A distributor of model-helicopter parts needs a low-profile brushless RC servo for the swashplates of 500 to 800 size machines. Pilots buy them in threes through hobby shops. Three must work as one: strong, quick, with little backlash, and low enough for a crowded frame. They fly in dry weather from dusty fields, under constant vibration. After a crash, a shop must be able to change the output shaft and the gear that drives it with hand tools. The distributor orders 3,000 a year and pays at most 90 euros each, boxed with a round horn and its screw.

The servo drops into existing frames. The opening is 41 x 21.5 mm, with 15 mm free beyond it, under the frame, for the lead. Dampers need four open 4.6 mm holes on 49.5 x 10 mm. The output axis stands upright, 10.95 mm from the middle of the holes toward the lead. Horns need the 25-tooth, 5.9 mm servo spline and an M3 centre thread. The 300 mm lead ends in a three-way 2.54 mm receiver plug, good for 3 A lasting.

The maker is a small precision firm. It has machining, gear cutting from module 0.3, heat treatment, grinding (bores from 3 mm), plastic and rubber moulding, sheet work and board assembly. Founders and component dealers supply the rest.

| Need | Target |
|---|---|
| Supply | 7.4 V; works from 4.8 to 8.4 V |
| Stall torque, 7.4 V | 2.94 N m |
| Lasting torque | 0.6 N m, at about 13 W |
| Speed, unloaded, 7.4 V | 857 degrees/s (60 degrees in 0.07 s) |
| Link's side pull at the shaft's tip | 147 N (15 kg) for moments, 30 N lasting |
| Travel by command | 90 degrees each way |
| Backlash at the output | under 1 degree |
| Height, base to shaft tip | at most 35 mm |
| Mass with horn | at most 65 g |

The designer's answer:

**What the link asks**

A 147 N pull on a 20 mm arm is 2.94 N m, so the worst case is stall torque and full side pull together. That lasts for moments. A fifth of it lasts for good, and that sets the heat. The frame fixes the plan, so I make the body 40.5 x 21 mm. What I can still trade is height.

**Getting a motor under the gears**

Torque for a given motor type goes roughly with diameter squared times length. A motor 17 mm across and 9.8 mm long fills the width. A slim one of 12 mm would need 9.8 x (17/12)² = 19.7 mm, which lifts everything above it by 10 mm and puts the shaft's tip at 41 mm. The short, wide motor wins, and the tip comes to 31 mm.

I buy it wound for 4,000 rpm per volt, with 0.72 ohm and Hall sensors. That constant gives 2.39 mN m per ampere, or 21.5 mN m at a 9 A limit. Pushing 9 A through the winding takes 6.5 V, so a 7.4 V pack can do it cold. At 80 °C the winding has 0.89 ohm, and 9 A would take 8.0 V.

**Four meshes in a 19 mm room**

Free, the motor turns at (7.4 - 0.3 x 0.72) x 4,000 = 28,700 rpm. The output needs 143 rpm, so the ratio must be close to 200. With three meshes and a last one of 2.82, the first two would need 8.4 each. A 9-tooth pinion at module 0.3 would then drive a wheel of about 76 teeth, 22.8 mm across at the pitch circle, and there are 19 mm between the walls. Four meshes fit: 9:45, 13:44, 11:46 and 11:31, together 199.4.

The first three use module 0.3, the finest that we cut. The last carries 2.94 N m / 7.75 mm = 379 N, so it gets module 0.5 and a 4 mm face. At module 0.3 on the same diameters its root stress would be 1.7 times as high. I estimate that the steel teeth bear up to 760 MPa at the root and 2,240 MPa on the flank when stalled. That calls for case-hardened 16MnCr5, which I use for all gears after the first wheel. The first wheel is aluminium 7075 and the motor pinion brass, since that mesh carries only 16 N.

The first and third gears share a 2.485 mm pin at x = 0.45, measured from the middle of the body toward the lead. The second gear wants to stand at x = -8.1, and the motor's shaft comes up at -7.65. A pin for the second gear would run into that shaft. Moving the gear sideways costs width that I don't have. So the deck grows a turret over the motor pinion, with a window for the first wheel, and the second wheel is a bell that hangs over it. Its pinion is solid with 2 mm journals: the teeth's root is 2.79 mm across, and a bore would leave too little under them.

Each steel pinion is pressed into its wheel by its own teeth, turned down to a stub. The wheel's hole is broached to match, so torque passes by shape and not by friction alone.

**The output shaft**

The shaft runs in two 6 x 10 x 2.5 ball bearings, 12.2 mm apart, with the gear between them. The upper one sees 147 x 18.25/12.2 = 220 N from the link and 379/cos 20° x 6.05/12.2 = 200 N from the teeth, 420 N if they add. That is a static safety of about 0.5. A 12 mm bearing 3 mm thick under the same roof would reach down to 23.2 mm above the base, and the third wheel passes beneath it with its top at 23.44. A safety of 0.5 is the least for a bearing that only swings, with nothing left for vibration, so this stays open. A roof 0.5 mm higher would take the 12 mm bearing, for a safety of about 0.7, and the height allows it. The stop's lugs, 5.4 mm from the axis, would be in that bearing's way, so the stop must then be laid out anew. At lasting load the safety is about 2.6.

For position I weigh a magnet and chip against a potentiometer. The magnet doesn't wear, but its chip wants to sit by the shaft's end, 9 mm above the board, and would need a second board. A potentiometer 10 mm square and 4 mm high fits in that gap and reaches the board with straight pins. A moulded acetal coupling with crush ribs joins it to the shaft without play. A 2 mm pin in the output gear meets lugs in the cover at 100 degrees each way, inside the potentiometer's 220.

**Cases that carry heat and seats**

At 1.8 A the winding makes 1.8² x 0.72 = 2.3 W. A plastic middle case would hold that in, so the motor stands in a close aluminium pocket with 0.04 mm of play. Die casting would also give aluminium, but three sets of tools would weigh on 3,000 servos a year, and the seats would still need machining. All three cases are milled from 6061-T6 and anodised black. The deck and its gear seats are cut in one holding, which keeps their centre distances. Inside corners are rounded for the cutters.

The cases locate by stepped joints with 0.03 mm of play. Four M2 x 16 screws from below pass through two cases into 4.5 mm of thread in the cover. The cover also carries the 2.3 mm ears, so the frame holds the same piece as the upper bearing.

**Board, lead and small pieces**

One 0.8 mm board lies under the motor. Its power transistors face the floor and give it their heat through paste and a die-cut polyester film, 0.1 mm thick, which insulates the tray. Eight motor pins and three potentiometer pins go straight into the board, so no wires are needed between them. The board allows 9 A for 0.3 s, then holds 1.8 A. The lead, three 22 AWG wires, leaves through a moulded rubber grommet that the closing cases squeeze onto it. No wire crosses a moving joint. The horn is moulded in glass-filled nylon, with a socket 0.03 mm tight on the spline.

**Putting it together**

Bushes and the lower bearing go into the middle case, then the motor with its pinion, and the potentiometer. The first gear slides under the turret, and the centre pin is pressed in through it. Second gear, shim, output and third gear stack from above, greased. The third pinion's bore is honed after pressing, since we can't grind it. The cover goes on, then the board is soldered from the open underside, and the bottom case closes it. Every screw gets threadlocker against vibration.

For repair, four screws free the cover, which slides off the shaft by hand. The third gear lifts out, then the output. The first gear is harder: its pin has to be drawn.

**Check against the brief**

- Stall torque: 21.5 mN m x 199.4 x 0.7 = 3.0 N m. To be tested; the margin is 2% cold and rests on good grease. At 80 °C only 8.3 A flow, and 2.8 N m misses the target: the motor needs less resistance at the same rpm per volt.
- Lasting torque: 1.8 A gives 0.6 N m on the same sum, at no more than 7.4 x 1.8 = 13 W. There is no margin; to be tested warm. The board cuts back from 80 °C, so the motor's temperature has to be worked out.
- Speed: 28,700 / 199.4 = 144 rpm, or 864 degrees/s. To be tested; the margin is 1%.
- Supply: the board is laid out for 4.8 to 8.4 V. To be tested at both ends; torque and speed fall at the low end.
- Side pull: lasting, met at the bearings; 147 N at stall, open until the upper bearing is larger, then to be tested. The centre pin then bends at an estimated 550 MPa.
- Travel: met, 90 degrees with stops at 100. A stalled run into a stop puts 2.94 N m / 5.5 mm = 535 N on the pin, to be tested.
- Backlash: estimated at 0.7 degrees, to be tested.
- Height: met, 31 mm.
- Mass: met, 56 g with horn and screw.
- Frame, dampers, spline and plug: met, with 40.5 x 21 mm in the opening, open 4.6 mm holes on 49.5 x 10 mm, the axis 10.95 mm from their middle, and 25 teeth on 5.9 mm with an M3 thread. The grommet takes 6 of the 15 mm. Peaks of 9 A exceed the plug's lasting 3 A, but only for 0.3 s.
- Repair with hand tools: met for the output shaft and the gear that drives it.
- Dust: a greased gap round the shaft, 0.055 mm at its narrowest, to be tested. It won't keep out rain.
- Vibration: not shown. The screws are locked; the soldered pins and the potentiometer's wiper are still to be tested.
- Price: not costed; before release the sum must come to 90 euros or less, boxed. Cases without casting tools, one module for three meshes, and a bought motor, potentiometer and bearings serve it.

The first mesh also needs watching: brass on aluminium bears an estimated 730 MPa on the flank at stall, so wear will show there first. Brass C360 starts to flow at some 560 MPa (1.8 x its yield of 310), so the pinion must become hardened steel and the pair be worked out again.

design.py (build123d, millimetres) builds the pieces and their assembly, and ends with product, the parts list, where each made piece names the folder of its shop programs. Its other words: bodies: what moves as one, the first standing still; joins: how the copies of a body hold; joints: a tree, each at 0 in the pose drawn; stops: copies that meet at the end of a range; couples: gears, screws, belts and cables; cables: drawn only; order: each copy with the way it comes from, and how far; show: about six seconds of the product at work; beside: lies by the product; yearly: how many are made in a year; spec: the ratings, loads, sizes and flows of such a product; drives: what moves each axis; tools: tool points with their payload. Part 1 of 2:

FILE: design.py
"""Low-profile brushless servo: three milled cases, four spur meshes, 25-tooth output, 2.94 N m at 7.4 V."""
import math
from collections import namedtuple

from build123d import *


# Body. The three cases share one datum, the middle of the base; +x points to the lead.
LENGTH, WIDTH, CORNER_R = 40.5, 21, 1
LOWER_SEAM, UPPER_SEAM, SHOULDER_Z, PLATEAU_Z = 4.1, 13.1, 24.7, 26.2
EDGE = 0.2  # broken edges of the seams, and the mouths of thin or short bores
LEAD_IN = 0.3  # on seats, spigots and shaft ends
BASE_CHAMFER, SHOULDER_R, PLATEAU_CHAMFER = 0.4, 0.6, 0.3
PLATEAU_INSET, PLATEAU_R = 0.6, 1.2
NOSE_X, NOSE_CORNER_X, NOSE_R = -19, -13.5, 3  # the foot of the 45 degree flanks
NOSE_BLEND = 1  # from the flanks into the top
FALL_X, FALL_ANGLE = -12.2, 2  # from here the top falls toward the far end
OUTPUT_X = LENGTH / 2 - 9.3
BOSS_D, BOSS_FLAT_D, BOSS_RIM_Z, BOSS_Z = 12.5, 7.5, 26.7, 26.9
TICK_R, TICK_L, TICK_DEPTH, TICK_STEP, NEUTRAL_L = 7.2, 1.2, 0.2, 15, 19.5
# Ears: standard servo mounting, four open holes on 49.5 x 10
EAR_SPAN, EAR_W, EAR_Z, EAR_T = 54.6, 19, 16.5, 2.3
MOUNT_PITCH, MOUNT_D, MOUNT_SLOT = (49.5, 10), 4.6, 3.6
MILLED_R, FINE_R = 1.7, 1.3  # inside corners
# Case screws, M2 from below; every screw of the servo is set with threadlocker
SCREW_PITCH, SCREW_L, SCREW_HOLE_D, RECESS_R, RECESS_H = (36, 16.5), 16, 2.2, 2.3, 1.6
SCREW_THREAD_L, SCREW_DRILL_L = 5.5, 7
# Walls and stepped joints
WALL, FLOOR, RIM, SPIGOT_PLAY, POST_R, CORNER_WALL = 1, 0.6, 0.8, 0.03, 3, 2
LEDGE_Z, LEDGE_W, DECK_Z, SPIGOT_Z, BAY_Z, BAY_X = 1.5, 1, 14, 15.1, 10.8, -0.4
LUG_Z, LUG_X, GEAR_ROOM_Z, CEILING_Z, THIRD_ROOM_R, SECOND_ROOM_R = 21.6, 6.5, 23.4, 23.8, 7.5, 5
ROOF_Z, ROOF_POCKET, ROOF_POCKET_AT, END_POCKET, WELL_X = 25.2, (16, 5.4), (-3.5, 5.8), (5, 8.4), -5

# Gear train, 5 x 3.38 x 4.18 x 2.82 = 199.4 : 1. Topped: the modules taken off a pinion's tips, for a land of 0.4 module
Gear = namedtuple("Gear", "module teeth shift topped", defaults=[0])
MOTOR_PINION, FIRST_WHEEL = Gear(0.3, 9, 0.5, 0.15), Gear(0.3, 45, -0.5)  # the finest hob
FIRST_PINION, SECOND_WHEEL = Gear(0.3, 13, 0.5, 0.1), Gear(0.3, 44, -0.5)
SECOND_PINION, THIRD_WHEEL = Gear(0.3, 11, 0.4, 0.1), Gear(0.3, 46, -0.4)
THIRD_PINION, OUTPUT_WHEEL = Gear(0.5, 11, 0.4, 0.1), Gear(0.5, 31, -0.4)
PRESSURE_ANGLE, BACKLASH = 20, 0.015
CENTRE_X = OUTPUT_X - THIRD_PINION.module * (THIRD_PINION.teeth + OUTPUT_WHEEL.teeth) / 2
SECOND_X = CENTRE_X - SECOND_PINION.module * (SECOND_PINION.teeth + THIRD_WHEEL.teeth) / 2
MOTOR_X = CENTRE_X - MOTOR_PINION.module * (MOTOR_PINION.teeth + FIRST_WHEEL.teeth) / 2
PRESS, RUN, FLOAT = 0.02, 0.03, 0.03  # interference, running play and end float
SNUG = 0.015  # play of the ground pin and journals in honed or reamed bores; with the teeth's, 0.7 degrees at the output
GREASE = "lithium grease NLGI 1 with MoS2"  # 0.3 g in all, for a friction of 0.1 on teeth, pin and journals
# Each pinion's teeth are turned down to a stub, which is pressed into a toothed hole of its wheel
STUB = {FIRST_PINION: (3.9, 4.4), SECOND_PINION: (3.2, 3.7), THIRD_PINION: (5.1, 5.9)}  # least and largest diameter of the hole
MOTOR_PINION_L, FIRST_L, SECOND_L, THIRD_L, THIRD_TEETH_L = 1.3, 2.5, 4.5, 6.65, 4.15
# Stalled, the steel teeth bear up to 760 MPa at the root and 2240 on the flank; at the rated torque 160 and 1010
FIRST_FACE, SECOND_FACE, THIRD_FACE, OUTPUT_FACE = 1, 1.2, 2.4, 4
BELL_D, BELL_BORE, BELL_DEPTH, BELL_TOP = 9.2, 7.5, 3.6, 1.7
TURRET_D, TURRET_Z, CHAMBER_D, CHAMBER_Z, WINDOW_D, WINDOW_H = 7, 18.8, 4.8, 15.9, 14.2, 1.8
# The centre pin stands fast in the deck; stalled, it bears 550 N, which is 550 MPa in bending and 90 on its bushes
PIN_BORE, PIN_END_PLAY, SHIM_D, SHIM_T, BREAK = 2.5, 0.1, 3.5, 0.1, 0.1
PIN_D = PIN_BORE - SNUG
FIRST_BORE = PIN_BORE + RUN  # reamed over size and not honed, as its play hardly counts at the output
SECOND_BORE, SECOND_JOURNAL_L = 2, 1.85  # the second pinion is solid with its journals
BUSH_D, BUSH_SEAT, DECK_SEAT, FLANGE_D, FLANGE_T = 4, 1.8, 1.4, 5, 0.2
Bush = namedtuple("Bush", "bore length")
PIN_BUSH, JOURNAL_BUSH = Bush(PIN_BORE, BUSH_SEAT - BREAK), Bush(SECOND_BORE, BUSH_SEAT - BREAK)
DECK_BUSH = Bush(PIN_D - SNUG, DECK_SEAT - BREAK)
FIRST_Z = DECK_Z + FLANGE_T + FLOAT
SHIM_Z = FIRST_Z + FIRST_L + FLOAT
THIRD_Z = SHIM_Z + SHIM_T + FLOAT
SECOND_Z = TURRET_Z + FLANGE_T + FLOAT
CENTRE_PIN_L = CEILING_Z + BUSH_SEAT - DECK_Z + DECK_SEAT - PIN_END_PLAY

# Output: Futaba 25T spline with an M3 centre thread
SPLINE_TEETH, SPLINE_D, SPLINE_ROOT_D, SPLINE_LAND, TIP_Z, TIP_D, TIP_L = 25, 5.9, 5.3, 0.12, 31, 4.8, 0.8
HORN_THREAD_L, HORN_CORE_D, RUN_OUT_Z, RUN_OUT_L, COLLAR_R = 6, 2.5, 26.6, 0.4, 0.5
# The upper bearing's static safety is 2.6 at the rated torque, and 0.5 stalled, the least for a ball bearing that only swings
BEARING_BORE, BEARING_D, BEARING_W, RING_SPLIT_D = 6, 10, 2.5, 7.5  # MR106
SEAT_D, COLLAR_D, RELIEF_D, RELIEF_H = BEARING_D - 0.008, 6.6, 8.6, 0.15
SHAFT_HOLE_D = 6.1  # the journal runs on into it, and grease in the gap keeps dust out; the servo isn't waterproof
SHAFT_Z, OUTPUT_Z, UPPER_BEARING_Z = DECK_Z - BEARING_W, 16.8, 23.7
JOURNAL_D, END_PLAY = BEARING_BORE - 0.01, 0.1  # the shaft slides into both bearings, so the cover lifts off by hand
STOP_R, STOP_D, STOP_L, STOP_Z, TRACK_R, LUG_R = 5.5, 2, 6, 17.4, 7.7, 5.4
TRAVEL, STOP_ANGLE = 90, 100  # each way: the most that the controller commands, and the stops
COUPLING_D, COUPLING_L, KEYWAY, KEY = 4, 3, (1.2, 0.9), (1, 0.8)  # widths and heights
CRUSH_RIBS, CRUSH_RIB_R, CRUSH_RIB_SUNK = 6, (0.32, 0.15), 0.2  # tapered, 0.12 proud at the tight end

# Motor and potentiometer, each on two M1.6 screws, with straight pins that end under the board
MOTOR_D, MOTOR_L, MOTOR_Z, MOTOR_PLAY, MOTOR_BOSS = 17, 9.8, 2.5, 0.04, (4.5, 0.8)
MOTOR_BORE, MOTOR_FLAT, MOTOR_FLAT_L, MOTOR_SHAFT_L, MAGNET_D, MAGNET_L = 1.5, 1.3, 1.6, 3.4, 8, 6.5
MOTOR_SHAFT_D = MOTOR_BORE + PRESS / 2  # p6
MOTOR_SCREW_PITCH, MOTOR_SEAT_Z, MOTOR_THREAD_L = 12, 13.3, 2.7
SMALL_SCREW_D, SMALL_HOLE_D = 1.6, 1.7
PHASE_PINS, PHASE_PIN_D = [(5, 4.5), (6.5, 0), (5, -4.5)], 0.9
HALL_PINS, POT_PINS = [(-5.5, 1.5 * k) for k in range(-2, 3)], [(-4, 1.5 * k) for k in range(-1, 2)]
SIGNAL_PIN_D, PIN_TIP_Z = 0.5, 0.9
POT_W, POT_H, POT_EARS, POT_SCREW_PITCH, POT_PILOT_H = 10, 4, (3.6, 16.8, 1), 13.8, 0.4
POT_SHAFT_D, POT_FLAT, POT_SHAFT_L = 2, 1.5, 3.4

# Control board: it lies against the middle case's rim, where two pegs line it up, with its bridge toward the floor
BOARD_Z, BOARD_T, BOARD_PLAY, BOARD_END_X, INSULATOR_T, HOLE_OVER = 1.6, 0.8, 0.3, 15.5, 0.1, 0.3
RIM_Z = BOARD_Z + BOARD_T
PEGS, PEG_D, PEG_HOLE_D = [(-1.5, 7.6), (-1.5, -7.6)], 1.5, 1.6
LEAD_PAD_X, LEAD_PAD_PITCH, LEAD_HOLE_D = 14, 2, 1.1
BOARD_HOLES = {
    "phases": ([(MOTOR_X + x, y) for x, y in PHASE_PINS], PHASE_PIN_D + HOLE_OVER),
    "halls": ([(MOTOR_X + x, y) for x, y in HALL_PINS], SIGNAL_PIN_D + HOLE_OVER),
    "pot": ([(OUTPUT_X + x, y) for x, y in POT_PINS], SIGNAL_PIN_D + HOLE_OVER),
    "lead": ([(LEAD_PAD_X, LEAD_PAD_PITCH * k) for k in (-1, 0, 1)], LEAD_HOLE_D),
    "pegs": (PEGS, PEG_HOLE_D),
}

# Grommet, lead and plug
LEAD_Z, WIRE_D, LEAD_BEND_R, HANK_L = 2.7, 1.3, 5, 31
GROMMET_COLLAR, SLEEVE_ROOT, SLEEVE_TIP, GROMMET_L = (1.4, 7, 4.2), (5.8, 2.9), (5.4, 2.5), 6
NOTCH_W, NOTCH_H, GROMMET_FLANGE = 5.6, 2 * (LOWER_SEAM - LEAD_Z), (0.8, 7, 3.1)
LEAD_GRIP, GROMMET_SQUEEZE = 0.2, 0.3  # the passage is tight on the lead, and closing the cases squeezes the neck's wall by 25% onto it
PLUG, PLUG_PITCH = (14, 7.8, 2.6), 2.54  # Futaba J plug

# Round horn, supplied loose with its screw; the socket takes the Futaba 25T spline
HORN_D, HORN_T, HORN_H, HUB_D = 21, 2.3, 5.5, 8.8
SOCKET_L, SOCKET_TIGHT = 3.5, 0.03  # it pushes on by thumb and has no play
HORN_ROW_R, HORN_ROW_PITCH, HORN_HOLE_D, HORN_SEAT_D, HORN_SEAT_H, HORN_SCREW_D = 7.6, 3.6, 1.5, 6.2, 1, 3.2
GROOVE_R, GROOVE_H, RIBS, RIB_T, HUB_R, HORN_FLOOR_R, DRAFT = (3.7, 4.8), 0.8, 8, 0.5, 0.8, 0.3, 1
HORN_AT, HORN_SCREW_AT = (-6, 34), (10, 30)

UP = (Align.CENTER, Align.CENTER, Align.MIN)
DOWN = (Align.CENTER, Align.CENTER, Align.MAX)
FLIP, HALF_TURN = (180, 0, 0), (0, 0, 180)


def level(z):
    return Plane.XY.offset(z)


def polar(r, degrees):
    return Vector(r * math.cos(math.radians(degrees)), r * math.sin(math.radians(degrees)))


def rim_at(shape, z):
    """The outer edges of the largest flat face at that height."""
    return shape.faces().filter_by(Plane.XY).filter_by_position(Axis.Z, z - 0.01, z + 0.01).sort_by(
        lambda face: face.bounding_box().diagonal)[-1].outer_wire().edges()


def mouth_at(shape, z):
    """The edges round the largest opening in the flat faces at that height."""
    faces = shape.faces().filter_by(Plane.XY).filter_by_position(Axis.Z, z - 0.01, z + 0.01)
    return max((wire for face in faces for wire in face.inner_wires()), key=lambda wire: wire.length).edges()


def circles_at(shape, d, z):
    return [e for e in shape.edges().filter_by(GeomType.CIRCLE) if abs(2 * e.radius - d) < 0.001 and abs(e.arc_center.Z - z) < 0.001]


def fall(x):
    """How far the top has fallen at x."""
    return max(FALL_X - x, 0) * math.tan(math.radians(FALL_ANGLE))


# ---- Outlines

def body_outline():
    with BuildSketch() as sketch:
        RectangleRounded(LENGTH, WIDTH, CORNER_R)
    return sketch.sketch


def ear_outline():
    """The body with both ears, their blends and their open holes."""
    with BuildSketch() as sketch:
        add(body_outline())
        RectangleRounded(EAR_SPAN, EAR_W, CORNER_R)
        fillet([v for v in sketch.vertices() if abs(abs(v.X) - LENGTH / 2) < 0.01], MILLED_R)
        with GridLocations(*MOUNT_PITCH, 2, 2):
            Circle(MOUNT_D / 2, mode=Mode.SUBTRACT)
        with GridLocations(EAR_SPAN, MOUNT_PITCH[1], 2, 2):
            Rectangle(EAR_SPAN - MOUNT_PITCH[0], MOUNT_SLOT, mode=Mode.SUBTRACT)
    return sketch.sketch


def plateau_outline():
    with BuildSketch() as sketch:
        RectangleRounded(LENGTH - 2 * PLATEAU_INSET, WIDTH - 2 * PLATEAU_INSET, PLATEAU_R)
    return sketch.sketch


def nose_outline(rise=0.0):
    """What the nose's flanks leave at that height above the shoulder."""
    slant = (NOSE_CORNER_X - NOSE_X) / (WIDTH / 2 - PLATEAU_INSET)
    tip = NOSE_X + rise * math.hypot(1, slant)
    with BuildSketch() as sketch:
        Polygon((tip, 0), (tip + slant * WIDTH, -WIDTH), (LENGTH, -WIDTH), (LENGTH, WIDTH), (tip + slant * WIDTH, WIDTH), align=None)
        fillet(sketch.vertices().sort_by(Axis.X)[0], NOSE_R - rise)
    return sketch.sketch


def gear_room_outline(inset=0.0):
    """The inside of the upper case, its corners cut off round the screws."""
    length, width = LENGTH - 2 * (WALL + inset), WIDTH - 2 * (WALL + inset)
    corner = (length + width - sum(SCREW_PITCH)) / 2 + (CORNER_WALL + inset) * math.sqrt(2)
    with BuildSketch() as sketch:
        Rectangle(length, width)
        chamfer(sketch.vertices(), corner)
        fillet(sketch.vertices(), 2 * MILLED_R - inset)
    return sketch.sketch


def cut_back(outline, x, keep):
    """What lies on one side of x, with milled corners."""
    with BuildSketch() as sketch:
        add(outline)
        split(bisect_by=Plane.YZ.offset(x), keep=keep)
        fillet(sketch.vertices().filter_by_position(Axis.X, x - 0.01, x + 0.01), MILLED_R)
    return sketch.sketch


def ceiling_outline():
    """Room for the third wheel and the second pinion, and the stop pin's track with a lug at each end."""
    with BuildSketch() as sketch:
        with Locations((OUTPUT_X, 0)):
            Circle(TRACK_R)
        add(cut_back(sketch.sketch, OUTPUT_X + polar(STOP_R, STOP_ANGLE).X - STOP_D / 2, Keep.TOP), mode=Mode.REPLACE)
        for x, r in ((OUTPUT_X, LUG_R), (CENTRE_X, THIRD_ROOM_R), (SECOND_X, SECOND_ROOM_R)):
            with Locations((x, 0)):
                Circle(r)
    return sketch.sketch


def roof_outline():
    """A pocket on each side of the rib that carries the bushes."""
    with BuildSketch() as sketch:
        with Locations((ROOF_POCKET_AT[0], 0)), GridLocations(0, 2 * ROOF_POCKET_AT[1], 1, 2):
            RectangleRounded(*ROOF_POCKET, MILLED_R)
    return sketch.sketch


def cover_pockets():
    """The upper case's pockets from its rim inward, each with the height of its floor."""
    return [(gear_room_outline(), LUG_Z), (cut_back(gear_room_outline(), LUG_X, Keep.BOTTOM), GEAR_ROOM_Z),
            (ceiling_outline(), CEILING_Z), (roof_outline(), ROOF_Z)]


def deck_outline():
    """The gear deck, inside the spigot and round the turret."""
    with BuildSketch() as sketch:
        add(gear_room_outline(WALL))
        with Locations((SECOND_X, 0)):
            Circle(TURRET_D / 2, mode=Mode.SUBTRACT)
    return sketch.sketch


def well_outline():
    """The deck's well, in which the motor's screws lie."""
    return cut_back(deck_outline(), WELL_X, Keep.BOTTOM)


def tray_outline(inset=0.0, ledge=0.0, corner=FINE_R):
    """The inside of the bottom case, round the four screw posts."""
    with BuildSketch() as sketch:
        Rectangle(LENGTH - 2 * (WALL + inset), WIDTH - 2 * (WALL + inset + ledge))
        with GridLocations(*SCREW_PITCH, 2, 2):
            Circle(POST_R + inset, mode=Mode.SUBTRACT)
        fillet(sketch.vertices(), corner)
    return sketch.sketch


def rim_outline():
    """The inside of the rim against which the board lies."""
    return tray_outline(SPIGOT_PLAY + RIM, corner=MILLED_R)


def bay_outline():
    """The room for the potentiometer and the board's parts, and the pocket behind the motor."""
    with BuildSketch() as sketch:
        add(cut_back(rim_outline(), BAY_X, Keep.TOP))
        with Locations((WALL + SPIGOT_PLAY + RIM + (END_POCKET[0] - LENGTH) / 2, 0)):
            RectangleRounded(*END_POCKET, MILLED_R)
    return sketch.sketch


def recess_outline():
    """The four open corners that take the screw heads."""
    with BuildSketch() as sketch:
        with GridLocations(*(p + 2 * RECESS_R for p in SCREW_PITCH), 2, 2):
            RectangleRounded(4 * RECESS_R, 4 * RECESS_R, RECESS_R)
    return sketch.sketch


def board_outline(ledge=0.0):
    with BuildSketch() as sketch:
        add(tray_outline(BOARD_PLAY, ledge))
        split(bisect_by=Plane.YZ.offset(BOARD_END_X), keep=Keep.BOTTOM)
    return sketch.sketch


def tip_d(gear):
    return gear.module * (gear.teeth + 2 + 2 * gear.shift - 2 * gear.topped)


def root_d(gear):
    return gear.module * (gear.teeth - 2.5 + 2 * gear.shift)


def half_tooth(gear, r, backlash):
    """Half the angle that an involute tooth fills at radius r, in degrees."""
    alpha, pitch_r = math.radians(PRESSURE_ANGLE), gear.module * gear.teeth / 2
    thickness = gear.module * (math.pi / 2 + 2 * gear.shift * math.tan(alpha)) - backlash
    roll = math.acos(min(pitch_r * math.cos(alpha) / r, 1))
    return math.degrees(thickness / (2 * pitch_r) + math.tan(alpha) - alpha - math.tan(roll) + roll)


def toothed(gear, hole=False):
    """A gear's outline with a tooth on +x; or the hole in a wheel that takes this pinion's stub."""
    pitch = 360 / gear.teeth
    inner, outer = (d / 2 for d in (STUB[gear] if hole else (root_d(gear), tip_d(gear))))
    start = inner if hole else inner + 0.4 * gear.module
    flank = [(r, half_tooth(gear, r, 0 if hole else BACKLASH)) for r in (start + (outer - start) * k / 4 for k in range(5))]
    foot = flank[0][1] if hole else pitch / 2 - 0.06 * pitch
    edges = [Edge.make_three_point_arc(*(polar(outer, k * flank[-1][1]) for k in (-1, 0, 1))),
             Edge.make_three_point_arc(*(polar(inner, a) for a in (foot, pitch / 2, pitch - foot)))]
    for side in (-1, 1):
        edges.append(Edge.make_spline([polar(r, side * a) for r, a in flank]))
        if not hole:
            edges.append(Edge.make_tangent_arc(polar(inner, side * foot), polar(1, side * (foot - 90)), polar(start, side * flank[0][1])))
    return Face(Wire([edge.rotate(Axis.Z, k * pitch) for k in range(gear.teeth) for edge in edges]))


def spline_outline(tight=0.0):
    """Futaba 25T: vee grooves of 90 degrees, with a groove on +x."""
    pitch, land = 360 / SPLINE_TEETH, math.degrees(SPLINE_LAND / SPLINE_D)
    corners = ((SPLINE_ROOT_D, 0), (SPLINE_D, pitch / 2 - land), (SPLINE_D, pitch / 2 + land))
    return Face(Wire.make_polygon([polar((d - tight) / 2, k * pitch + a) for k in range(SPLINE_TEETH) for d, a in corners]))


def flatted(d, across):
    """A D shaft, or its hole, with the flat toward +x."""
    with BuildSketch() as sketch:
        Circle(d / 2)
        split(bisect_by=Plane.YZ.offset(across - d / 2), keep=Keep.BOTTOM)
    return sketch.sketch


def scale_marks():
    """Direction and length of the neutral line and of the ticks on both sides of it."""
    return [(180 + a, TICK_L if a else NEUTRAL_L) for a in range(-TRAVEL, TRAVEL + 1, TICK_STEP)]


# ---- Cases

def under_top(z):
    """All that lies below a top face at z, which falls toward the far end."""
    with BuildPart() as block:
        with BuildSketch(Plane.XZ):
            Polygon((-LENGTH, 0), (LENGTH, 0), (LENGTH, z), (FALL_X, z), (-LENGTH, z - fall(-LENGTH)), align=None)
        extrude(amount=WIDTH, both=True)
    return block.part


def nose(foot, head):
    """What the nose's flanks leave between two heights above the shoulder, blended into the falling top."""
    with BuildPart() as block:
        loft([level(SHOULDER_Z + rise) * nose_outline(rise).face() for rise in (foot, head)])
        add(under_top(PLATEAU_Z), mode=Mode.INTERSECT)
        fillet([e for e in block.edges() if e.bounding_box().min.Z > SHOULDER_Z and e.bounding_box().min.X < FALL_X + 0.01
                and e.bounding_box().size.X > 0.01], NOSE_BLEND)
    return block.part


def plateau():
    """The raised cover with its pointed nose."""
    foot, head = -1, PLATEAU_Z - SHOULDER_Z + 0.5
    with BuildPart() as cover:
        with BuildSketch(level(SHOULDER_Z + foot)):
            add(plateau_outline())
        extrude(amount=head - foot)
        add(under_top(PLATEAU_Z), mode=Mode.INTERSECT)
        chamfer([e for e in cover.edges() if e.bounding_box().min.Z > SHOULDER_Z and e.length < WIDTH - 2 * PLATEAU_INSET - 0.01
                 or e.bounding_box().min.Z > SHOULDER_Z and e.length > WIDTH], PLATEAU_CHAMFER)
        add(nose(foot, head), mode=Mode.INTERSECT)
    return cover.part


def engraved_line(length):
    """A vee groove along +x from the scale's inner radius."""
    with BuildPart() as groove:
        with BuildSketch(Plane.YZ.offset(TICK_R)):
            Polygon((0, -TICK_DEPTH), (2 * TICK_DEPTH, TICK_DEPTH), (-2 * TICK_DEPTH, TICK_DEPTH), align=None)
        extrude(amount=length)
        with Locations((TICK_R, 0, -TICK_DEPTH), (TICK_R + length, 0, -TICK_DEPTH)):
            Cone(0, 2 * TICK_DEPTH, 2 * TICK_DEPTH, align=UP)
    return groove.part


def make_upper_case():
    with BuildPart() as case:
        with BuildSketch(level(UPPER_SEAM)):
            add(body_outline())
        extrude(amount=PLATEAU_Z - UPPER_SEAM)
        add(under_top(SHOULDER_Z), mode=Mode.INTERSECT)
        fillet([e for e in case.edges() if e.bounding_box().min.Z > EAR_Z and abs(e.length - WIDTH) > 0.01], SHOULDER_R)
        chamfer(rim_at(case, UPPER_SEAM), EDGE)
        with BuildSketch(level(EAR_Z)):
            add(ear_outline())
        extrude(amount=EAR_T)
        add(plateau())
        with Locations((OUTPUT_X, 0, PLATEAU_Z)):
            Cylinder(BOSS_D / 2, BOSS_RIM_Z - PLATEAU_Z, align=UP)
            for angle, length in scale_marks():
                add(engraved_line(length), rotation=(0, 0, angle), mode=Mode.SUBTRACT)
        with Locations((OUTPUT_X, 0, BOSS_RIM_Z)):
            Cone(BOSS_D / 2, BOSS_FLAT_D / 2, BOSS_Z - BOSS_RIM_Z, align=UP)
        # Gear room, bearing seat, bush seats and tapped corners
        for outline, z in cover_pockets():
            with BuildSketch(level(UPPER_SEAM)):
                add(outline)
            extrude(amount=z - UPPER_SEAM, mode=Mode.SUBTRACT)
        seat_z = UPPER_BEARING_Z + BEARING_W
        with Locations((OUTPUT_X, 0, CEILING_Z)):
            for d, z in ((SEAT_D, seat_z), (RELIEF_D, seat_z + RELIEF_H), (SHAFT_HOLE_D, BOSS_Z)):
                Cylinder(d / 2, z - CEILING_Z, align=UP, mode=Mode.SUBTRACT)
        with Locations((CENTRE_X, 0, CEILING_Z), (SECOND_X, 0, CEILING_Z)):
            Cylinder(BUSH_D / 2, BUSH_SEAT, align=UP, mode=Mode.SUBTRACT)
        chamfer(circles_at(case, BUSH_D, CEILING_Z), EDGE)
        chamfer([*circles_at(case, SEAT_D, CEILING_Z), *mouth_at(case, UPPER_SEAM)], LEAD_IN)
        with Locations(level(UPPER_SEAM)), GridLocations(*SCREW_PITCH, 2, 2):
            Cylinder(1, SCREW_THREAD_L, align=UP, mode=Mode.SUBTRACT)
            Cylinder(0.8, SCREW_DRILL_L, align=UP, mode=Mode.SUBTRACT)
    return case.part


def make_middle_case():
    motor_face = MOTOR_Z + MOTOR_L
    with BuildPart() as case:
        with BuildSketch(level(LOWER_SEAM)):
            add(body_outline())
        extrude(amount=UPPER_SEAM - LOWER_SEAM)
        chamfer(case.edges().filter_by(Plane.XY), EDGE)
        # The spigots of both joints, and the board's pegs
        with BuildSketch(level(UPPER_SEAM)):
            add(gear_room_outline(SPIGOT_PLAY))
        extrude(amount=SPIGOT_Z - UPPER_SEAM)
        with BuildSketch(level(RIM_Z)):
            add(tray_outline(SPIGOT_PLAY))
        extrude(amount=LOWER_SEAM - RIM_Z)
        with Locations(level(RIM_Z)), Locations(*PEGS):
            Cylinder(PEG_D / 2, RIM_Z - PIN_TIP_Z, align=DOWN)
        chamfer(rim_at(case, SPIGOT_Z) + rim_at(case, RIM_Z) + circles_at(case, PEG_D, PIN_TIP_Z), LEAD_IN)
        # Gear deck, and the turret over the motor pinion, with a window for the first wheel
        for outline, z in ((deck_outline(), DECK_Z), (well_outline(), MOTOR_SEAT_Z)):
            with BuildSketch(level(z)):
                add(outline)
            extrude(amount=SPIGOT_Z - z, mode=Mode.SUBTRACT)
        with Locations((SECOND_X, 0, SPIGOT_Z)):
            Cylinder(TURRET_D / 2, TURRET_Z - SPIGOT_Z, align=UP)
        with Locations((CENTRE_X, 0, CHAMBER_Z)):
            Cylinder(WINDOW_D / 2, WINDOW_H, align=DOWN, mode=Mode.SUBTRACT)
        # Motor pocket, electronics bay and the grommet's notch
        with Locations((MOTOR_X, 0, RIM_Z)):
            Cylinder((MOTOR_D + MOTOR_PLAY) / 2, motor_face - RIM_Z, align=UP, mode=Mode.SUBTRACT)
            Cylinder(CHAMBER_D / 2, CHAMBER_Z - RIM_Z, align=UP, mode=Mode.SUBTRACT)
        chamfer(circles_at(case, MOTOR_D + MOTOR_PLAY, RIM_Z), LEAD_IN)
        with BuildSketch(level(RIM_Z)):
            add(bay_outline())
        extrude(amount=BAY_Z - RIM_Z, mode=Mode.SUBTRACT)
        with Locations((LENGTH / 2 - WALL, 0, RIM_Z)):
            Box(2 * WALL + RIM, GROMMET_FLANGE[1] + 2 * EDGE, LOWER_SEAM - RIM_Z, align=UP, mode=Mode.SUBTRACT)
        # Seats and screw holes
        with Locations((OUTPUT_X, 0, DECK_Z)):
            CounterBoreHole(RELIEF_D / 2, SEAT_D / 2, BEARING_W, DECK_Z - BAY_Z)
        for x, z, depth in ((CENTRE_X, DECK_Z, DECK_SEAT), (SECOND_X, TURRET_Z, BUSH_SEAT)):
            with Locations((x, 0, z)):
                Cylinder(BUSH_D / 2, depth, align=DOWN, mode=Mode.SUBTRACT)
        chamfer(circles_at(case, SEAT_D, DECK_Z), LEAD_IN)
        chamfer(circles_at(case, BUSH_D, DECK_Z) + circles_at(case, BUSH_D, TURRET_Z), EDGE)
        with Locations((MOTOR_X, 0, DECK_Z)), GridLocations(0, MOTOR_SCREW_PITCH, 1, 2):
            Hole(SMALL_HOLE_D / 2, DECK_Z - motor_face)
        with Locations((OUTPUT_X, 0, DECK_Z)), GridLocations(0, POT_SCREW_PITCH, 1, 2):
            Hole(SMALL_SCREW_D / 2, DECK_Z - BAY_Z)
        with Locations(level(UPPER_SEAM)), GridLocations(*SCREW_PITCH, 2, 2):
            Hole(SCREW_HOLE_D / 2)
    return case.part


def make_bottom_case():
    with BuildPart() as case:
        extrude(body_outline(), LOWER_SEAM)
        chamfer(rim_at(case, LOWER_SEAM), EDGE)
        chamfer(rim_at(case, 0), BASE_CHAMFER)
        extrude(recess_outline(), RECESS_H, mode=Mode.SUBTRACT)
        # Tray with a ledge for the board along each side, and the grommet's notch
        for ledge, z in ((0, LEDGE_Z), (LEDGE_W, FLOOR)):
            with BuildSketch(level(z)):
                add(tray_outline(ledge=ledge))
            extrude(amount=LOWER_SEAM - z, mode=Mode.SUBTRACT)
        chamfer(mouth_at(case, LOWER_SEAM), LEAD_IN)
        with Locations((LENGTH / 2 - WALL / 2, 0, LEAD_Z)):
            Box(2 * WALL, NOTCH_W, NOTCH_H, mode=Mode.SUBTRACT)
        with GridLocations(*SCREW_PITCH, 2, 2):
            Hole(SCREW_HOLE_D / 2)
    return case.part


# ---- Gear train

def shaft_profile():
    """Radius and height of the output gear's blank, from the lower journal to the spline's tip."""
    journal, collar, rim = JOURNAL_D / 2, COLLAR_D / 2, tip_d(OUTPUT_WHEEL) / 2
    shoulder_z = UPPER_BEARING_Z - END_PLAY
    corners = [(journal - LEAD_IN, SHAFT_Z), (journal, SHAFT_Z + LEAD_IN), (journal, DECK_Z), (collar, DECK_Z), (collar, OUTPUT_Z), (rim, OUTPUT_Z),
               (rim, OUTPUT_Z + OUTPUT_FACE), (collar, OUTPUT_Z + OUTPUT_FACE), (collar, shoulder_z), (journal, shoulder_z),
               (journal, RUN_OUT_Z - EDGE), (SPLINE_D / 2, RUN_OUT_Z + BREAK), (SPLINE_D / 2, TIP_Z - TIP_L), (TIP_D / 2, TIP_Z)]
    return [(r, z - SHAFT_Z) for r, z in corners]


def make_output_gear():
    length, gear_z, spline_z = TIP_Z - SHAFT_Z, OUTPUT_Z - SHAFT_Z, RUN_OUT_Z - SHAFT_Z
    with BuildPart() as gear:
        with BuildSketch(Plane.XZ):
            Polygon((0, 0), *shaft_profile(), (0, length), align=None)
        revolve(axis=Axis.Z)
        fillet([e for z in (0, OUTPUT_FACE) for e in circles_at(gear, COLLAR_D, gear_z + z)], COLLAR_R)
        for outline, z, face in ((toothed(OUTPUT_WHEEL), gear_z, OUTPUT_FACE), (spline_outline(), spline_z, length - spline_z)):
            with BuildSketch(level(z)):
                Circle(tip_d(OUTPUT_WHEEL))
                add(outline, mode=Mode.SUBTRACT)
            extrude(amount=face, mode=Mode.SUBTRACT)
        with Locations((0, 0, spline_z)):
            Cone(SPLINE_D / 2 - FLOAT, SPLINE_ROOT_D / 2 - FLOAT, RUN_OUT_L, align=UP)
        with Locations((0, 0, length)):
            CounterSinkHole(1.5, 1.5 + EDGE, HORN_THREAD_L, 90)
            Hole(HORN_CORE_D / 2)
        Cylinder(COUPLING_D / 2, COUPLING_L, align=UP, mode=Mode.SUBTRACT)
        chamfer(circles_at(gear, COUPLING_D, 0), LEAD_IN)
        Box(COLLAR_D, *KEYWAY, align=(Align.MIN, Align.CENTER, Align.MIN), mode=Mode.SUBTRACT)
        with Locations((STOP_R, 0, gear_z + OUTPUT_FACE)):
            CounterSinkHole(STOP_D / 2, STOP_D / 2 + LEAD_IN, OUTPUT_Z + OUTPUT_FACE - STOP_Z, 118)
    return gear.part


def countersink(d, size):
    """The cone, from z = 0 downward, that gives a hole of that diameter its lead-in."""
    with BuildPart() as cone:
        Cone(0, d / 2 + size, d / 2 + size, align=DOWN)
    return cone.part


def pinion(gear, length, stub_l, bore=0):
    """Teeth over the whole length; from z = 0 their tips are turned down to a stub with a lead-in."""
    stub_r, outside = (STUB[gear][1] + PRESS) / 2, tip_d(gear)
    with BuildPart() as part:
        extrude(toothed(gear), length, dir=(0, 0, 1))
        with BuildSketch(Plane.XZ):
            Polygon((stub_r - LEAD_IN, 0), (outside, 0), (outside, stub_l), (stub_r, stub_l), (stub_r, LEAD_IN), align=None)
        revolve(axis=Axis.Z, mode=Mode.SUBTRACT)
        if bore:
            Hole(bore / 2)
            chamfer(circles_at(part, bore, length), EDGE)
    return part.part


def flat_wheel(gear, face, pinion_gear):
    """The pinion is pressed in from the upper face."""
    with BuildPart() as part:
        with BuildSketch():
            add(toothed(gear))
            add(toothed(pinion_gear, hole=True), mode=Mode.SUBTRACT)
        extrude(amount=face)
        with Locations((0, 0, face)):
            add(countersink(STUB[pinion_gear][0], EDGE), mode=Mode.SUBTRACT)
    return part.part


def make_motor_pinion():
    with BuildPart() as part:
        with BuildSketch():
            add(toothed(MOTOR_PINION))
            add(flatted(MOTOR_BORE, MOTOR_FLAT), mode=Mode.SUBTRACT)
        extrude(amount=MOTOR_PINION_L)
        add(countersink(MOTOR_BORE, BREAK), rotation=FLIP, mode=Mode.SUBTRACT)
    return part.part


def make_first_pinion():
    return pinion(FIRST_PINION, FIRST_L, FIRST_FACE, FIRST_BORE)


def make_second_pinion():
    with BuildPart() as part:
        add(pinion(SECOND_PINION, SECOND_L, BELL_TOP))
        with Locations((0, 0, -SECOND_JOURNAL_L)):
            add(dowel(SECOND_BORE - SNUG, SECOND_L + 2 * SECOND_JOURNAL_L))
    return part.part


def make_third_pinion():
    return pinion(THIRD_PINION, THIRD_L, THIRD_L - THIRD_TEETH_L, PIN_BORE)


def make_first_wheel():
    return flat_wheel(FIRST_WHEEL, FIRST_FACE, FIRST_PINION)


def make_second_wheel():
    """A bell that hangs over the turret."""
    with BuildPart() as wheel:
        extrude(toothed(SECOND_WHEEL), SECOND_FACE, dir=(0, 0, 1))
        Cylinder(BELL_D / 2, BELL_DEPTH + BELL_TOP, align=UP)
        Cylinder(BELL_BORE / 2, BELL_DEPTH, align=UP, mode=Mode.SUBTRACT)
        extrude(toothed(SECOND_PINION, hole=True), BELL_DEPTH + BELL_TOP, dir=(0, 0, 1), mode=Mode.SUBTRACT)
        with Locations((0, 0, BELL_DEPTH + BELL_TOP)):
            add(countersink(STUB[SECOND_PINION][0], EDGE), mode=Mode.SUBTRACT)
    return wheel.part


def make_third_wheel():
    return flat_wheel(THIRD_WHEEL, THIRD_FACE, THIRD_PINION)


def dowel(d, length):
    with BuildPart() as pin:
        Cylinder(d / 2, length, align=UP)
        chamfer(pin.edges().filter_by(GeomType.CIRCLE), LEAD_IN)
    return pin.part


def make_centre_pin():
    return dowel(PIN_D, CENTRE_PIN_L)


def flanged_bush(size):
    """The flange, on z = 0, is the gear's thrust face."""
    with BuildPart() as bush:
        Cylinder((BUSH_D + PRESS) / 2, size.length, align=DOWN)
        chamfer(rim_at(bush, -size.length), EDGE)
        Cylinder(FLANGE_D / 2, FLANGE_T, align=UP)
        Hole(size.bore / 2)
        chamfer(circles_at(bush, size.bore, FLANGE_T), EDGE)
    return bush.part


def make_deck_bush():
    return flanged_bush(DECK_BUSH)


def make_pin_bush():
    return flanged_bush(PIN_BUSH)


def make_journal_bush():
    return flanged_bush(JOURNAL_BUSH)


def make_sensor_coupling():
    """Keyed in the output shaft; crush ribs outside and on the flat leave the potentiometer no backlash."""
    with BuildPart() as plug:
        Cylinder(COUPLING_D / 2 + PRESS, COUPLING_L, align=UP)
        chamfer(rim_at(plug, COUPLING_L), EDGE)
        Box(JOURNAL_D / 2 - EDGE, *KEY, align=(Align.MIN, Align.CENTER, Align.MIN))
        extrude(flatted(POT_SHAFT_D - PRESS, POT_FLAT - PRESS), COUPLING_L, mode=Mode.SUBTRACT)
        with PolarLocations(COUPLING_D / 2 - CRUSH_RIB_SUNK, CRUSH_RIBS, 180 / CRUSH_RIBS):
            Cone(*CRUSH_RIB_R, COUPLING_L - EDGE, align=UP)
        with Locations((POT_FLAT - POT_SHAFT_D / 2 + CRUSH_RIB_SUNK, 0)), GridLocations(0, POT_SHAFT_D / 2, 1, 2):
            Cone(*CRUSH_RIB_R[::-1], COUPLING_L, align=UP)
        Cone(POT_SHAFT_D / 2 + EDGE, 2 * EDGE, POT_SHAFT_D / 2 - EDGE, align=UP, mode=Mode.SUBTRACT)
    return plug.part


# ---- Board, grommet and horn

def make_control_board():
    with BuildPart() as board:
        extrude(board_outline(), BOARD_T)
        for places, d in BOARD_HOLES.values():
            with Locations(*places):
                Hole(d / 2)
    return board.part


def make_insulator():
    with BuildPart() as sheet:
        extrude(board_outline(LEDGE_W), INSULATOR_T)
    return sheet.part


def lead_passage():
    with BuildSketch(Plane.YZ) as sketch:
        SlotOverall(3 * WIRE_D - LEAD_GRIP, WIRE_D - LEAD_GRIP)
    return sketch.sketch


def make_grommet():
    """Along +x from the case's end face, about the middle of the lead."""
    with BuildPart() as grommet:
        with BuildSketch(Plane.YZ):
            RectangleRounded(*GROMMET_COLLAR[1:], 0.8)
        extrude(amount=GROMMET_COLLAR[0])
        fillet(grommet.faces().sort_by(Axis.X)[-1].edges(), 0.3)
        for x, size in ((GROMMET_COLLAR[0], SLEEVE_ROOT), (GROMMET_L, SLEEVE_TIP)):
            with BuildSketch(Plane.YZ.offset(x)):
                RectangleRounded(*size, 1)
        loft()
        # Neck and inner flange
        Box(WALL, NOTCH_W + GROMMET_SQUEEZE, NOTCH_H + GROMMET_SQUEEZE, align=(Align.MAX, Align.CENTER, Align.CENTER))
        with Locations((-WALL, 0, NOTCH_H / 2)):
            Box(*GROMMET_FLANGE, align=(Align.MAX, Align.CENTER, Align.MAX))
        extrude(lead_passage(), 2 * GROMMET_L, both=True, mode=Mode.SUBTRACT)
    return grommet.part


def make_horn():
    """The disc's underside is z = 0."""
    hub_l = HORN_H - HORN_T
    with BuildPart() as horn:
        with BuildSketch():
            Circle(HORN_D / 2)
        extrude(amount=HORN_T, taper=DRAFT)
        Cone(HUB_D / 2 - hub_l * math.tan(math.radians(DRAFT)), HUB_D / 2, hub_l, align=DOWN)
        fillet(circles_at(horn, HUB_D, 0), HUB_R)
        with BuildSketch(level(HORN_T)) as groove:
            Circle(GROOVE_R[1])
            Circle(GROOVE_R[0], mode=Mode.SUBTRACT)
            with PolarLocations(GROOVE_R[1], RIBS):
                Rectangle(GROOVE_R[1], RIB_T, mode=Mode.SUBTRACT)
            fillet(groove.vertices(), 2 * EDGE)
        extrude(amount=-GROOVE_H, mode=Mode.SUBTRACT)
        with Locations(level(HORN_T)):
            CounterBoreHole(HORN_SCREW_D / 2, HORN_SEAT_D / 2, HORN_SEAT_H)
        groove_floor = horn.edges().filter_by_position(Axis.Z, HORN_T - GROOVE_H - 0.01, HORN_T - GROOVE_H + 0.01)
        fillet([*groove_floor, *circles_at(horn, HORN_SEAT_D, HORN_T - HORN_SEAT_H)], HORN_FLOOR_R)
        with PolarLocations(HORN_ROW_R, 4), GridLocations(0, HORN_ROW_PITCH, 1, 3):
            Hole(HORN_HOLE_D / 2)
        with BuildSketch(level(-hub_l)):  # socket
            add(spline_outline(SOCKET_TIGHT))
        extrude(amount=SOCKET_L, mode=Mode.SUBTRACT)
        with Locations((0, 0, -hub_l)):
            Cone(SPLINE_D / 2 + EDGE, SPLINE_D / 2 - 2 * EDGE, 3 * EDGE, align=UP, mode=Mode.SUBTRACT)
    return horn.part


# ---- Bought parts

def make_motor_stator():
    """Can, windings and Hall sensors; the rear face is z = 0"""
    with BuildPart() as motor:
        Cylinder(MOTOR_D / 2, MOTOR_L, align=UP)
        chamfer(motor.edges().filter_by(GeomType.CIRCLE), 0.4)
        Cylinder(MOTOR_BOSS[0] / 2, MOTOR_L + MOTOR_BOSS[1], align=UP)
        with Locations((0, 0, MOTOR_L / 2)):
            Cylinder(MAGNET_D / 2 + 0.2, MAGNET_L + 0.4, mode=Mode.SUBTRACT)
        Hole((MOTOR_SHAFT_D + RUN) / 2)
        with Locations(level(MOTOR_L)), GridLocations(0, MOTOR_SCREW_PITCH, 1, 2):
            Hole(SMALL_SCREW_D / 2, MOTOR_THREAD_L)
        for places, d in ((PHASE_PINS, PHASE_PIN_D), (HALL_PINS, SIGNAL_PIN_D)):
            with Locations(*places):
                Cylinder(d / 2, MOTOR_Z - PIN_TIP_Z, align=DOWN)
    return motor.part


def make_motor_rotor():
    with BuildPart() as rotor:
        with Locations((0, 0, EDGE)):
            add(dowel(MOTOR_SHAFT_D, MOTOR_L + MOTOR_SHAFT_L - EDGE))
        with Locations((0, 0, MOTOR_L / 2)):
            Cylinder(MAGNET_D / 2, MAGNET_L)
        with Locations((MOTOR_FLAT - MOTOR_BORE / 2, 0, MOTOR_L + MOTOR_SHAFT_L)):
            Box(MOTOR_SHAFT_D, MOTOR_SHAFT_D, MOTOR_FLAT_L, align=(Align.MIN, Align.CENTER, Align.MAX), mode=Mode.SUBTRACT)
    return rotor.part


def make_potentiometer():
    """Body with two ears, a pilot and three long pins; the mounting face is z = 0"""
    with BuildPart() as pot:
        with BuildSketch():
            RectangleRounded(POT_W, POT_W, 2)
        extrude(amount=-POT_H)
        with BuildSketch():
            RectangleRounded(*POT_EARS[:2], 1.5)
            with GridLocations(0, POT_SCREW_PITCH, 1, 2):
                Circle(SMALL_HOLE_D / 2, mode=Mode.SUBTRACT)
        extrude(amount=-POT_EARS[2])
        Cylinder((RELIEF_D - MOTOR_PLAY) / 2, POT_PILOT_H, align=UP)
        with Locations(level(POT_PILOT_H)):
            Hole((POT_SHAFT_D + RUN) / 2, POT_H)
        with Locations(*POT_PINS):
            Cylinder(SIGNAL_PIN_D / 2, BAY_Z - PIN_TIP_Z, align=DOWN)
    return pot.part


def make_potentiometer_shaft():
    with BuildPart() as shaft:
        with Locations(level(POT_PILOT_H)):
            Cylinder(POT_SHAFT_D / 2, POT_H - EDGE, align=DOWN)
        extrude(flatted(POT_SHAFT_D, POT_FLAT), POT_SHAFT_L)
    return shaft.part


def ring(outside, bore, width, edge=0.0):
    with BuildPart() as part:
        Cylinder(outside / 2, width, align=UP)
        Hole(bore / 2)
        if edge:
            chamfer(part.edges().filter_by(GeomType.CIRCLE), edge)
    return part.part


def make_bearing_outer_ring():
    return ring(BEARING_D, RING_SPLIT_D + BREAK, BEARING_W, BREAK)


def make_bearing_inner_ring():
    return ring(RING_SPLIT_D, BEARING_BORE, BEARING_W, BREAK)


def make_thrust_shim():
    return ring(SHIM_D, PIN_BORE + FLOAT, SHIM_T)


def make_stop_pin():
    """As fitted: its knurl has bitten into the gear's soft side."""
    return dowel(STOP_D + PRESS, STOP_L)

def pan_screw(d, length, head_d, head_h):
    """ISO 7045, with its cross recess."""
    with BuildPart() as screw:
        Cylinder(head_d / 2, head_h, align=UP)
        fillet(rim_at(screw, head_h), 0.55 * head_h)
        Cylinder(d / 2, length, align=DOWN)
        chamfer(rim_at(screw, -length), 0.12 * d)
        for plane in (Plane.XZ, Plane.YZ):
            with BuildSketch(plane):
                Polygon((-0.15 * d, 0.3 * head_h), (0.15 * d, 0.3 * head_h), (d / 2, head_h), (-d / 2, head_h), align=None)
            extrude(amount=0.1 * d, both=True, mode=Mode.SUBTRACT)
    return screw.part


def make_case_screw():
    return pan_screw(2, SCREW_L, 4, 1.6)


def make_motor_screw():
    return pan_screw(SMALL_SCREW_D, 3, 3.2, 1.3)


def make_potentiometer_screw():
    return pan_screw(SMALL_SCREW_D, 4, 3.2, 1.3)


def make_horn_screw():
    return pan_screw(3, 6, 5.6, 2.4)


def make_plug():
    """Three sockets at 2.54 and a key rib; the wires enter at x = 0."""
    length, width, height = PLUG
    with BuildPart() as plug:
        Box(*PLUG, align=(Align.MIN, Align.CENTER, Align.CENTER))
        chamfer(plug.edges().filter_by(Axis.X), 0.3)
        with Locations((length, width / 2, height / 2 - 0.7)):
            Box(0.7 * length, 2, 0.7, align=(Align.MAX, Align.CENTER, Align.CENTER))
        for x, size in ((0, WIRE_D + 0.5), (length, 1)):
            with Locations((x, 0)), GridLocations(0, PLUG_PITCH, 1, 3):
                Box(0.7 * length, size, size, mode=Mode.SUBTRACT)
    return plug.part


# ---- Wiring

def lead_path():
    """Place and heading of the 300 mm lead's middle wire: out of the grommet, down to the floor, round a hank, and on to the plug."""
    low, mid, high = (WIRE_D / 2 + k * (WIRE_D + 0.1) for k in range(3))
    legs = [(13, 0, low), (0, 90, low), (10, 0, low)]  # length of a straight or angle of a bend, and the height reached
    for start, end in ((low, mid), (mid, mid), (mid, high), (high, high), (high, high)):
        legs += [(0, -90, start), (0, -90, start), (HANK_L, 0, end)]
    legs += [(0, -60, high), (4.5, 0, high), (0, 60, mid), (4, 0, PLUG[2] / 2)]
    place, heading = Vector(LENGTH / 2 + GROMMET_L, 0, LEAD_Z), 0
    path = [(place, heading)]
    for length, bend, z in legs:
        place += polar(length or 2 * LEAD_BEND_R * math.sin(math.radians(abs(bend) / 2)), heading + bend / 2)
        place, heading = Vector(place.X, place.Y, z), heading + bend
        path.append((place, heading))
    return path


def lead_wire(k, finish):
    """Minus (k = -1), plus (0) or signal (1), from its pad on the board to its socket in the plug."""
    *run, (end, way) = lead_path()
    through = [((LEAD_PAD_X, k * LEAD_PAD_PITCH, RIM_Z + WIRE_D / 2), polar(1, -10 * k)), ((LENGTH / 2 - WALL, k * WIRE_D, LEAD_Z), polar(1, 0))]
    through += [(place + polar(k * WIRE_D, heading + 90), polar(1, heading)) for place, heading in run]
    through += [(end + polar(k * PLUG_PITCH, way + 90) + polar(depth, way), polar(1, way)) for depth in (0, 4.5)]
    return {"d": WIRE_D, "finish": finish, "through": [["case", list(place), list(heading)] for place, heading in through]}


if __name__ == "__main__":
    journal_bush, outer_ring, inner_ring = make_journal_bush(), make_bearing_outer_ring(), make_bearing_inner_ring()
    case_screw, motor_screw, pot_screw = make_case_screw(), make_motor_screw(), make_potentiometer_screw()
    plug_at, plug_way = lead_path()[-1]
    assembly = Compound(children=[
        Location() * make_middle_case(),  # Middle case-1
        Location() * make_upper_case(),  # Upper case-1
        Location() * make_bottom_case(),  # Bottom case-1
        *[place * Location((0, 0, RECESS_H), FLIP) * case_screw for place in GridLocations(*SCREW_PITCH, 2, 2)],  # Case screw
        Location((MOTOR_X, 0, MOTOR_Z)) * make_motor_stator(),  # Motor stator-1
        Location((MOTOR_X, 0, MOTOR_Z)) * make_motor_rotor(),  # Motor rotor-1
        Location((MOTOR_X, 0, MOTOR_Z + MOTOR_L + MOTOR_SHAFT_L - MOTOR_FLAT_L)) * make_motor_pinion(),  # Motor pinion-1
        *[Location((MOTOR_X, k * MOTOR_SCREW_PITCH / 2, MOTOR_SEAT_Z)) * motor_screw for k in (-1, 1)],  # Motor screw
        Location((CENTRE_X, 0, DECK_Z)) * make_deck_bush(),  # Deck bush-1
        Location((CENTRE_X, 0, CEILING_Z), FLIP) * make_pin_bush(),  # Pin bush-1
        Location((SECOND_X, 0, TURRET_Z)) * journal_bush,  # Journal bush-1
        Location((SECOND_X, 0, CEILING_Z), FLIP) * journal_bush,  # Journal bush-2
        Location((CENTRE_X, 0, DECK_Z - DECK_SEAT)) * make_centre_pin(),  # Centre pin-1
        Location((CENTRE_X, 0, FIRST_Z)) * make_first_wheel(),  # First wheel-1
        Location((CENTRE_X, 0, FIRST_Z)) * make_first_pinion(),  # First pinion-1
        Location((SECOND_X, 0, SECOND_Z - BELL_DEPTH), HALF_TURN) * make_second_wheel(),  # Second wheel-1
        Location((SECOND_X, 0, SECOND_Z), HALF_TURN) * make_second_pinion(),  # Second pinion-1
        Location((CENTRE_X, 0, SHIM_Z)) * make_thrust_shim(),  # Thrust shim-1
        Location((CENTRE_X, 0, THIRD_Z + THIRD_TEETH_L + THIRD_FACE), FLIP) * make_third_wheel(),  # Third wheel-1
        Location((CENTRE_X, 0, THIRD_Z + THIRD_L), FLIP) * make_third_pinion(),  # Third pinion-1
        Location((OUTPUT_X, 0, SHAFT_Z)) * make_output_gear(),  # Output gear-1
        Location((OUTPUT_X + STOP_R, 0, STOP_Z)) * make_stop_pin(),  # Stop pin-1
        *[Location((OUTPUT_X, 0, z)) * outer_ring for z in (SHAFT_Z, UPPER_BEARING_Z)],  # Bearing outer ring
        *[Location((OUTPUT_X, 0, z)) * inner_ring for z in (SHAFT_Z, UPPER_BEARING_Z)],  # Bearing inner ring
        Location((OUTPUT_X, 0, SHAFT_Z)) * make_sensor_coupling(),  # Sensor coupling-1
        Location((OUTPUT_X, 0, BAY_Z)) * make_potentiometer(),  # Potentiometer-1
        Location((OUTPUT_X, 0, BAY_Z)) * make_potentiometer_shaft(),  # Potentiometer shaft-1
        *[Location((OUTPUT_X, k * POT_SCREW_PITCH / 2, BAY_Z - POT_EARS[2]), FLIP) * pot_screw for k in (-1, 1)],  # Potentiometer screw
        Location((0, 0, BOARD_Z)) * make_control_board(),  # Control board-1
        Location((0, 0, FLOOR)) * make_insulator(),  # Insulator-1
        Location((LENGTH / 2, 0, LEAD_Z)) * make_grommet(),  # Grommet-1
        Location(plug_at, (0, 0, plug_way)) * make_plug(),  # Plug-1
        Location((*HORN_AT, HORN_H - HORN_T)) * make_horn(),  # Horn-1
        Location((*HORN_SCREW_AT, 2.4), FLIP) * make_horn_screw(),  # Horn screw-1
    ])

CASE = {"material": "aluminium 6061-T6", "finish": "black anodised"}
GEAR_STEEL = {"material": "case-hardening steel 16MnCr5", "finish": "steel"}
BRONZE = {"material": "phosphor bronze", "finish": "bronze"}
MOTOR = "brushless motor 17 x 9.8 with Hall sensors, 7.4 V 13 W, 4000 rpm/V, 0.72 ohm, 21.5 mN m at 9 A stalled"
POT = "conductive-plastic servo potentiometer 10 mm, 5 kohm, 220 degrees, D shaft 2 mm, board pins"
BEARING = "ball bearing MR106 6 x 10 x 2.5, greased"
ABOVE, BELOW = [0, 0, 1], [0, 0, -1]


def copies(name, *numbers):
    return [f"{name}-{n}" for n in numbers]


def put(names, way, travel=20):
    return {"put": names, "from": way, "travel": travel}


def greased(step, where):
    return {**step, "grease": f"{GREASE}: {where}"}


def spindle(name, x, z):
    return {"name": name, "type": "hinge", "on": "case", "moves": name, "at": [x, 0, z], "axis": ABOVE}


def mesh(follows, drive, pinion_gear, wheel_gear, between):
    return {"follows": follows, "drive": drive, "ratio": -wheel_gear.teeth / pinion_gear.teeth, "between": between}


def compound(name, way):
    return {"group": f"{name} gear", "steps": [{"put": [f"{name.title()} wheel-1"]}, put([f"{name.title()} pinion-1"], way, 8)]}


product = {
    "name": "Low-profile brushless servo",
    "yearly": 3000,
    "pieces": {
        "Upper case": {"folder": "upper_case", **CASE},
        "Middle case": {"folder": "middle_case", **CASE},
        "Bottom case": {"folder": "bottom_case", **CASE},
        "Output gear": {"folder": "output_gear", **GEAR_STEEL},
        "Third pinion": {"folder": "third_pinion", **GEAR_STEEL},
        "Third wheel": {"folder": "third_wheel", **GEAR_STEEL},
        "Second pinion": {"folder": "second_pinion", **GEAR_STEEL},
        "Second wheel": {"folder": "second_wheel", **GEAR_STEEL},
        "First pinion": {"folder": "first_pinion", **GEAR_STEEL},
        "First wheel": {"folder": "first_wheel", "material": "aluminium 7075-T6", "finish": "aluminium"},
        "Motor pinion": {"folder": "motor_pinion", "material": "brass C360", "finish": "brass"},
        "Centre pin": {"folder": "centre_pin", "material": "bearing steel 100Cr6", "finish": "steel"},
        "Deck bush": {"folder": "deck_bush", **BRONZE},
        "Pin bush": {"folder": "pin_bush", **BRONZE},
        "Journal bush": {"folder": "journal_bush", **BRONZE},
        "Sensor coupling": {"folder": "sensor_coupling", "material": "acetal (POM)", "finish": "white plastic"},
        "Control board": {"folder": "control_board", "material": "FR4", "finish": "green plastic"},
        "Insulator": {"folder": "insulator", "material": "PET", "finish": "white plastic"},
        "Grommet": {"folder": "grommet", "material": "rubber NBR", "finish": "black rubber"},
        "Horn": {"folder": "horn", "material": "PA6-GF30", "finish": "black plastic"},
        "Motor stator": {"bought": MOTOR, "finish": "nickel", "material": "steel", "grams": 9.5, "threads": [
            {"male": False, "d": SMALL_SCREW_D, "pitch": 0.35, "from": [0, k * MOTOR_SCREW_PITCH / 2, MOTOR_L],
             "to": [0, k * MOTOR_SCREW_PITCH / 2, MOTOR_L - MOTOR_THREAD_L]} for k in (-1, 1)]},
        "Motor rotor": {"bought": MOTOR, "finish": "steel", "material": "steel", "grams": 2.6},
        "Potentiometer": {"bought": POT, "finish": "black plastic", "material": "PBT-GF30", "grams": 0.8},
        "Potentiometer shaft": {"bought": POT, "finish": "brass", "material": "brass", "grams": 0.2},
        "Bearing outer ring": {"bought": BEARING, "finish": "steel", "material": "bearing steel 100Cr6", "grams": 0.35},
        "Bearing inner ring": {"bought": BEARING, "finish": "steel", "material": "bearing steel 100Cr6", "grams": 0.2},
        "Thrust shim": {"bought": "precision shim washer 2.5 x 3.5 x 0.1", "finish": "steel", "material": "spring steel", "grams": 0.004},
        "Stop pin": {"bought": "knurled pin 2 x 6, hardened, 2.1 over the knurl", "finish": "steel", "material": "steel", "grams": 0.15},
        "Case screw": {"bought": f"ISO7045 M2x{SCREW_L}", "finish": "blackened steel"},
        "Motor screw": {"bought": "ISO7045 M1.6x3"},
        "Potentiometer screw": {"bought": "ISO7045 M1.6x4"},
        "Horn screw": {"bought": "ISO7045 M3x6", "finish": "nickel"},
        "Plug": {"bought": "DC supply and signal connector, Futaba J plug, 3 pins at 2.54, crimped on the lead", "finish": "black plastic", "material": "PA6", "grams": 0.5},
    },
    "bodies": {
        "case": ["Middle case-1"],
        "output": ["Output gear-1", "Stop pin-1", "Sensor coupling-1", "Potentiometer shaft-1", *copies("Bearing inner ring", 1, 2)],
        "third gear": ["Third wheel-1", "Third pinion-1"],
        "second gear": ["Second wheel-1", "Second pinion-1"],
        "first gear": ["First wheel-1", "First pinion-1"],
        "rotor": ["Motor rotor-1", "Motor pinion-1"],
    },
    "joins": [
        *[[f"{name} pinion-1", f"{name} wheel-1", "press"] for name in ("First", "Second", "Third")],
        *[[bush_copy, "Middle case-1", "press"] for bush_copy in ("Deck bush-1", "Journal bush-1")],
        *[[bush_copy, "Upper case-1", "press"] for bush_copy in ("Pin bush-1", "Journal bush-2")],
        ["Centre pin-1", "Deck bush-1", "press"],
        ["Bearing outer ring-1", "Middle case-1", "press"],
        ["Bearing outer ring-2", "Upper case-1", "press"],
        ["Motor pinion-1", "Motor rotor-1", "press"],  # against an anvil on the shaft's rear end, which spares the motor's bearings
        ["Stop pin-1", "Output gear-1", "press"],
        ["Sensor coupling-1", "Output gear-1", "press"],
        ["Sensor coupling-1", "Potentiometer shaft-1", "press"],
        ["Control board-1", "Motor stator-1", "solder"],
        ["Control board-1", "Potentiometer-1", "solder"],
        ["Insulator-1", "Bottom case-1", "glue"],  # by its own adhesive backing
    ],
    "joints": [
        {**spindle("output", OUTPUT_X, OUTPUT_Z), "range": [-STOP_ANGLE, STOP_ANGLE]},  # by hand; the controller goes 60 each way as shipped, 90 at most
        spindle("third gear", CENTRE_X, THIRD_Z),
        spindle("second gear", SECOND_X, SECOND_Z),
        spindle("first gear", CENTRE_X, FIRST_Z),
        spindle("rotor", MOTOR_X, MOTOR_Z + MOTOR_L),
    ],
    "stops": [{"joint": "output", "at": end, "between": ["Stop pin-1", "Upper case-1"]} for end in (-STOP_ANGLE, STOP_ANGLE)],
    "couples": [
        mesh("third gear", "output", THIRD_PINION, OUTPUT_WHEEL, ["Third pinion-1", "Output gear-1"]),
        mesh("second gear", "third gear", SECOND_PINION, THIRD_WHEEL, ["Second pinion-1", "Third wheel-1"]),
        mesh("first gear", "second gear", FIRST_PINION, SECOND_WHEEL, ["First pinion-1", "Second wheel-1"]),
        mesh("rotor", "first gear", MOTOR_PINION, FIRST_WHEEL, ["Motor pinion-1", "First wheel-1"]),
    ],
    # Stalled, at the board's limit of 9 A and greased: 21.5 mN m x 199.4 x 0.7 = 3.0 N m
    "drives": [{"joint": "output", "by": ["Motor stator-1", "Motor rotor-1"], "rated": 0.6, "peak": 2.94, "speed": 857, "brake": False}],
    # A servo is rated at stall: 30 kgf cm is a link's sideways pull of 15 kg on a helicopter's 20 mm arm, for moments, and 3 kg for good.
    # The arm is the user's, so the point is the spline's tip, and spec has the pull and its torque
    "tools": [{"on": "Output gear-1", "at": [OUTPUT_X, 0, TIP_Z], "payload_kg": 15}],
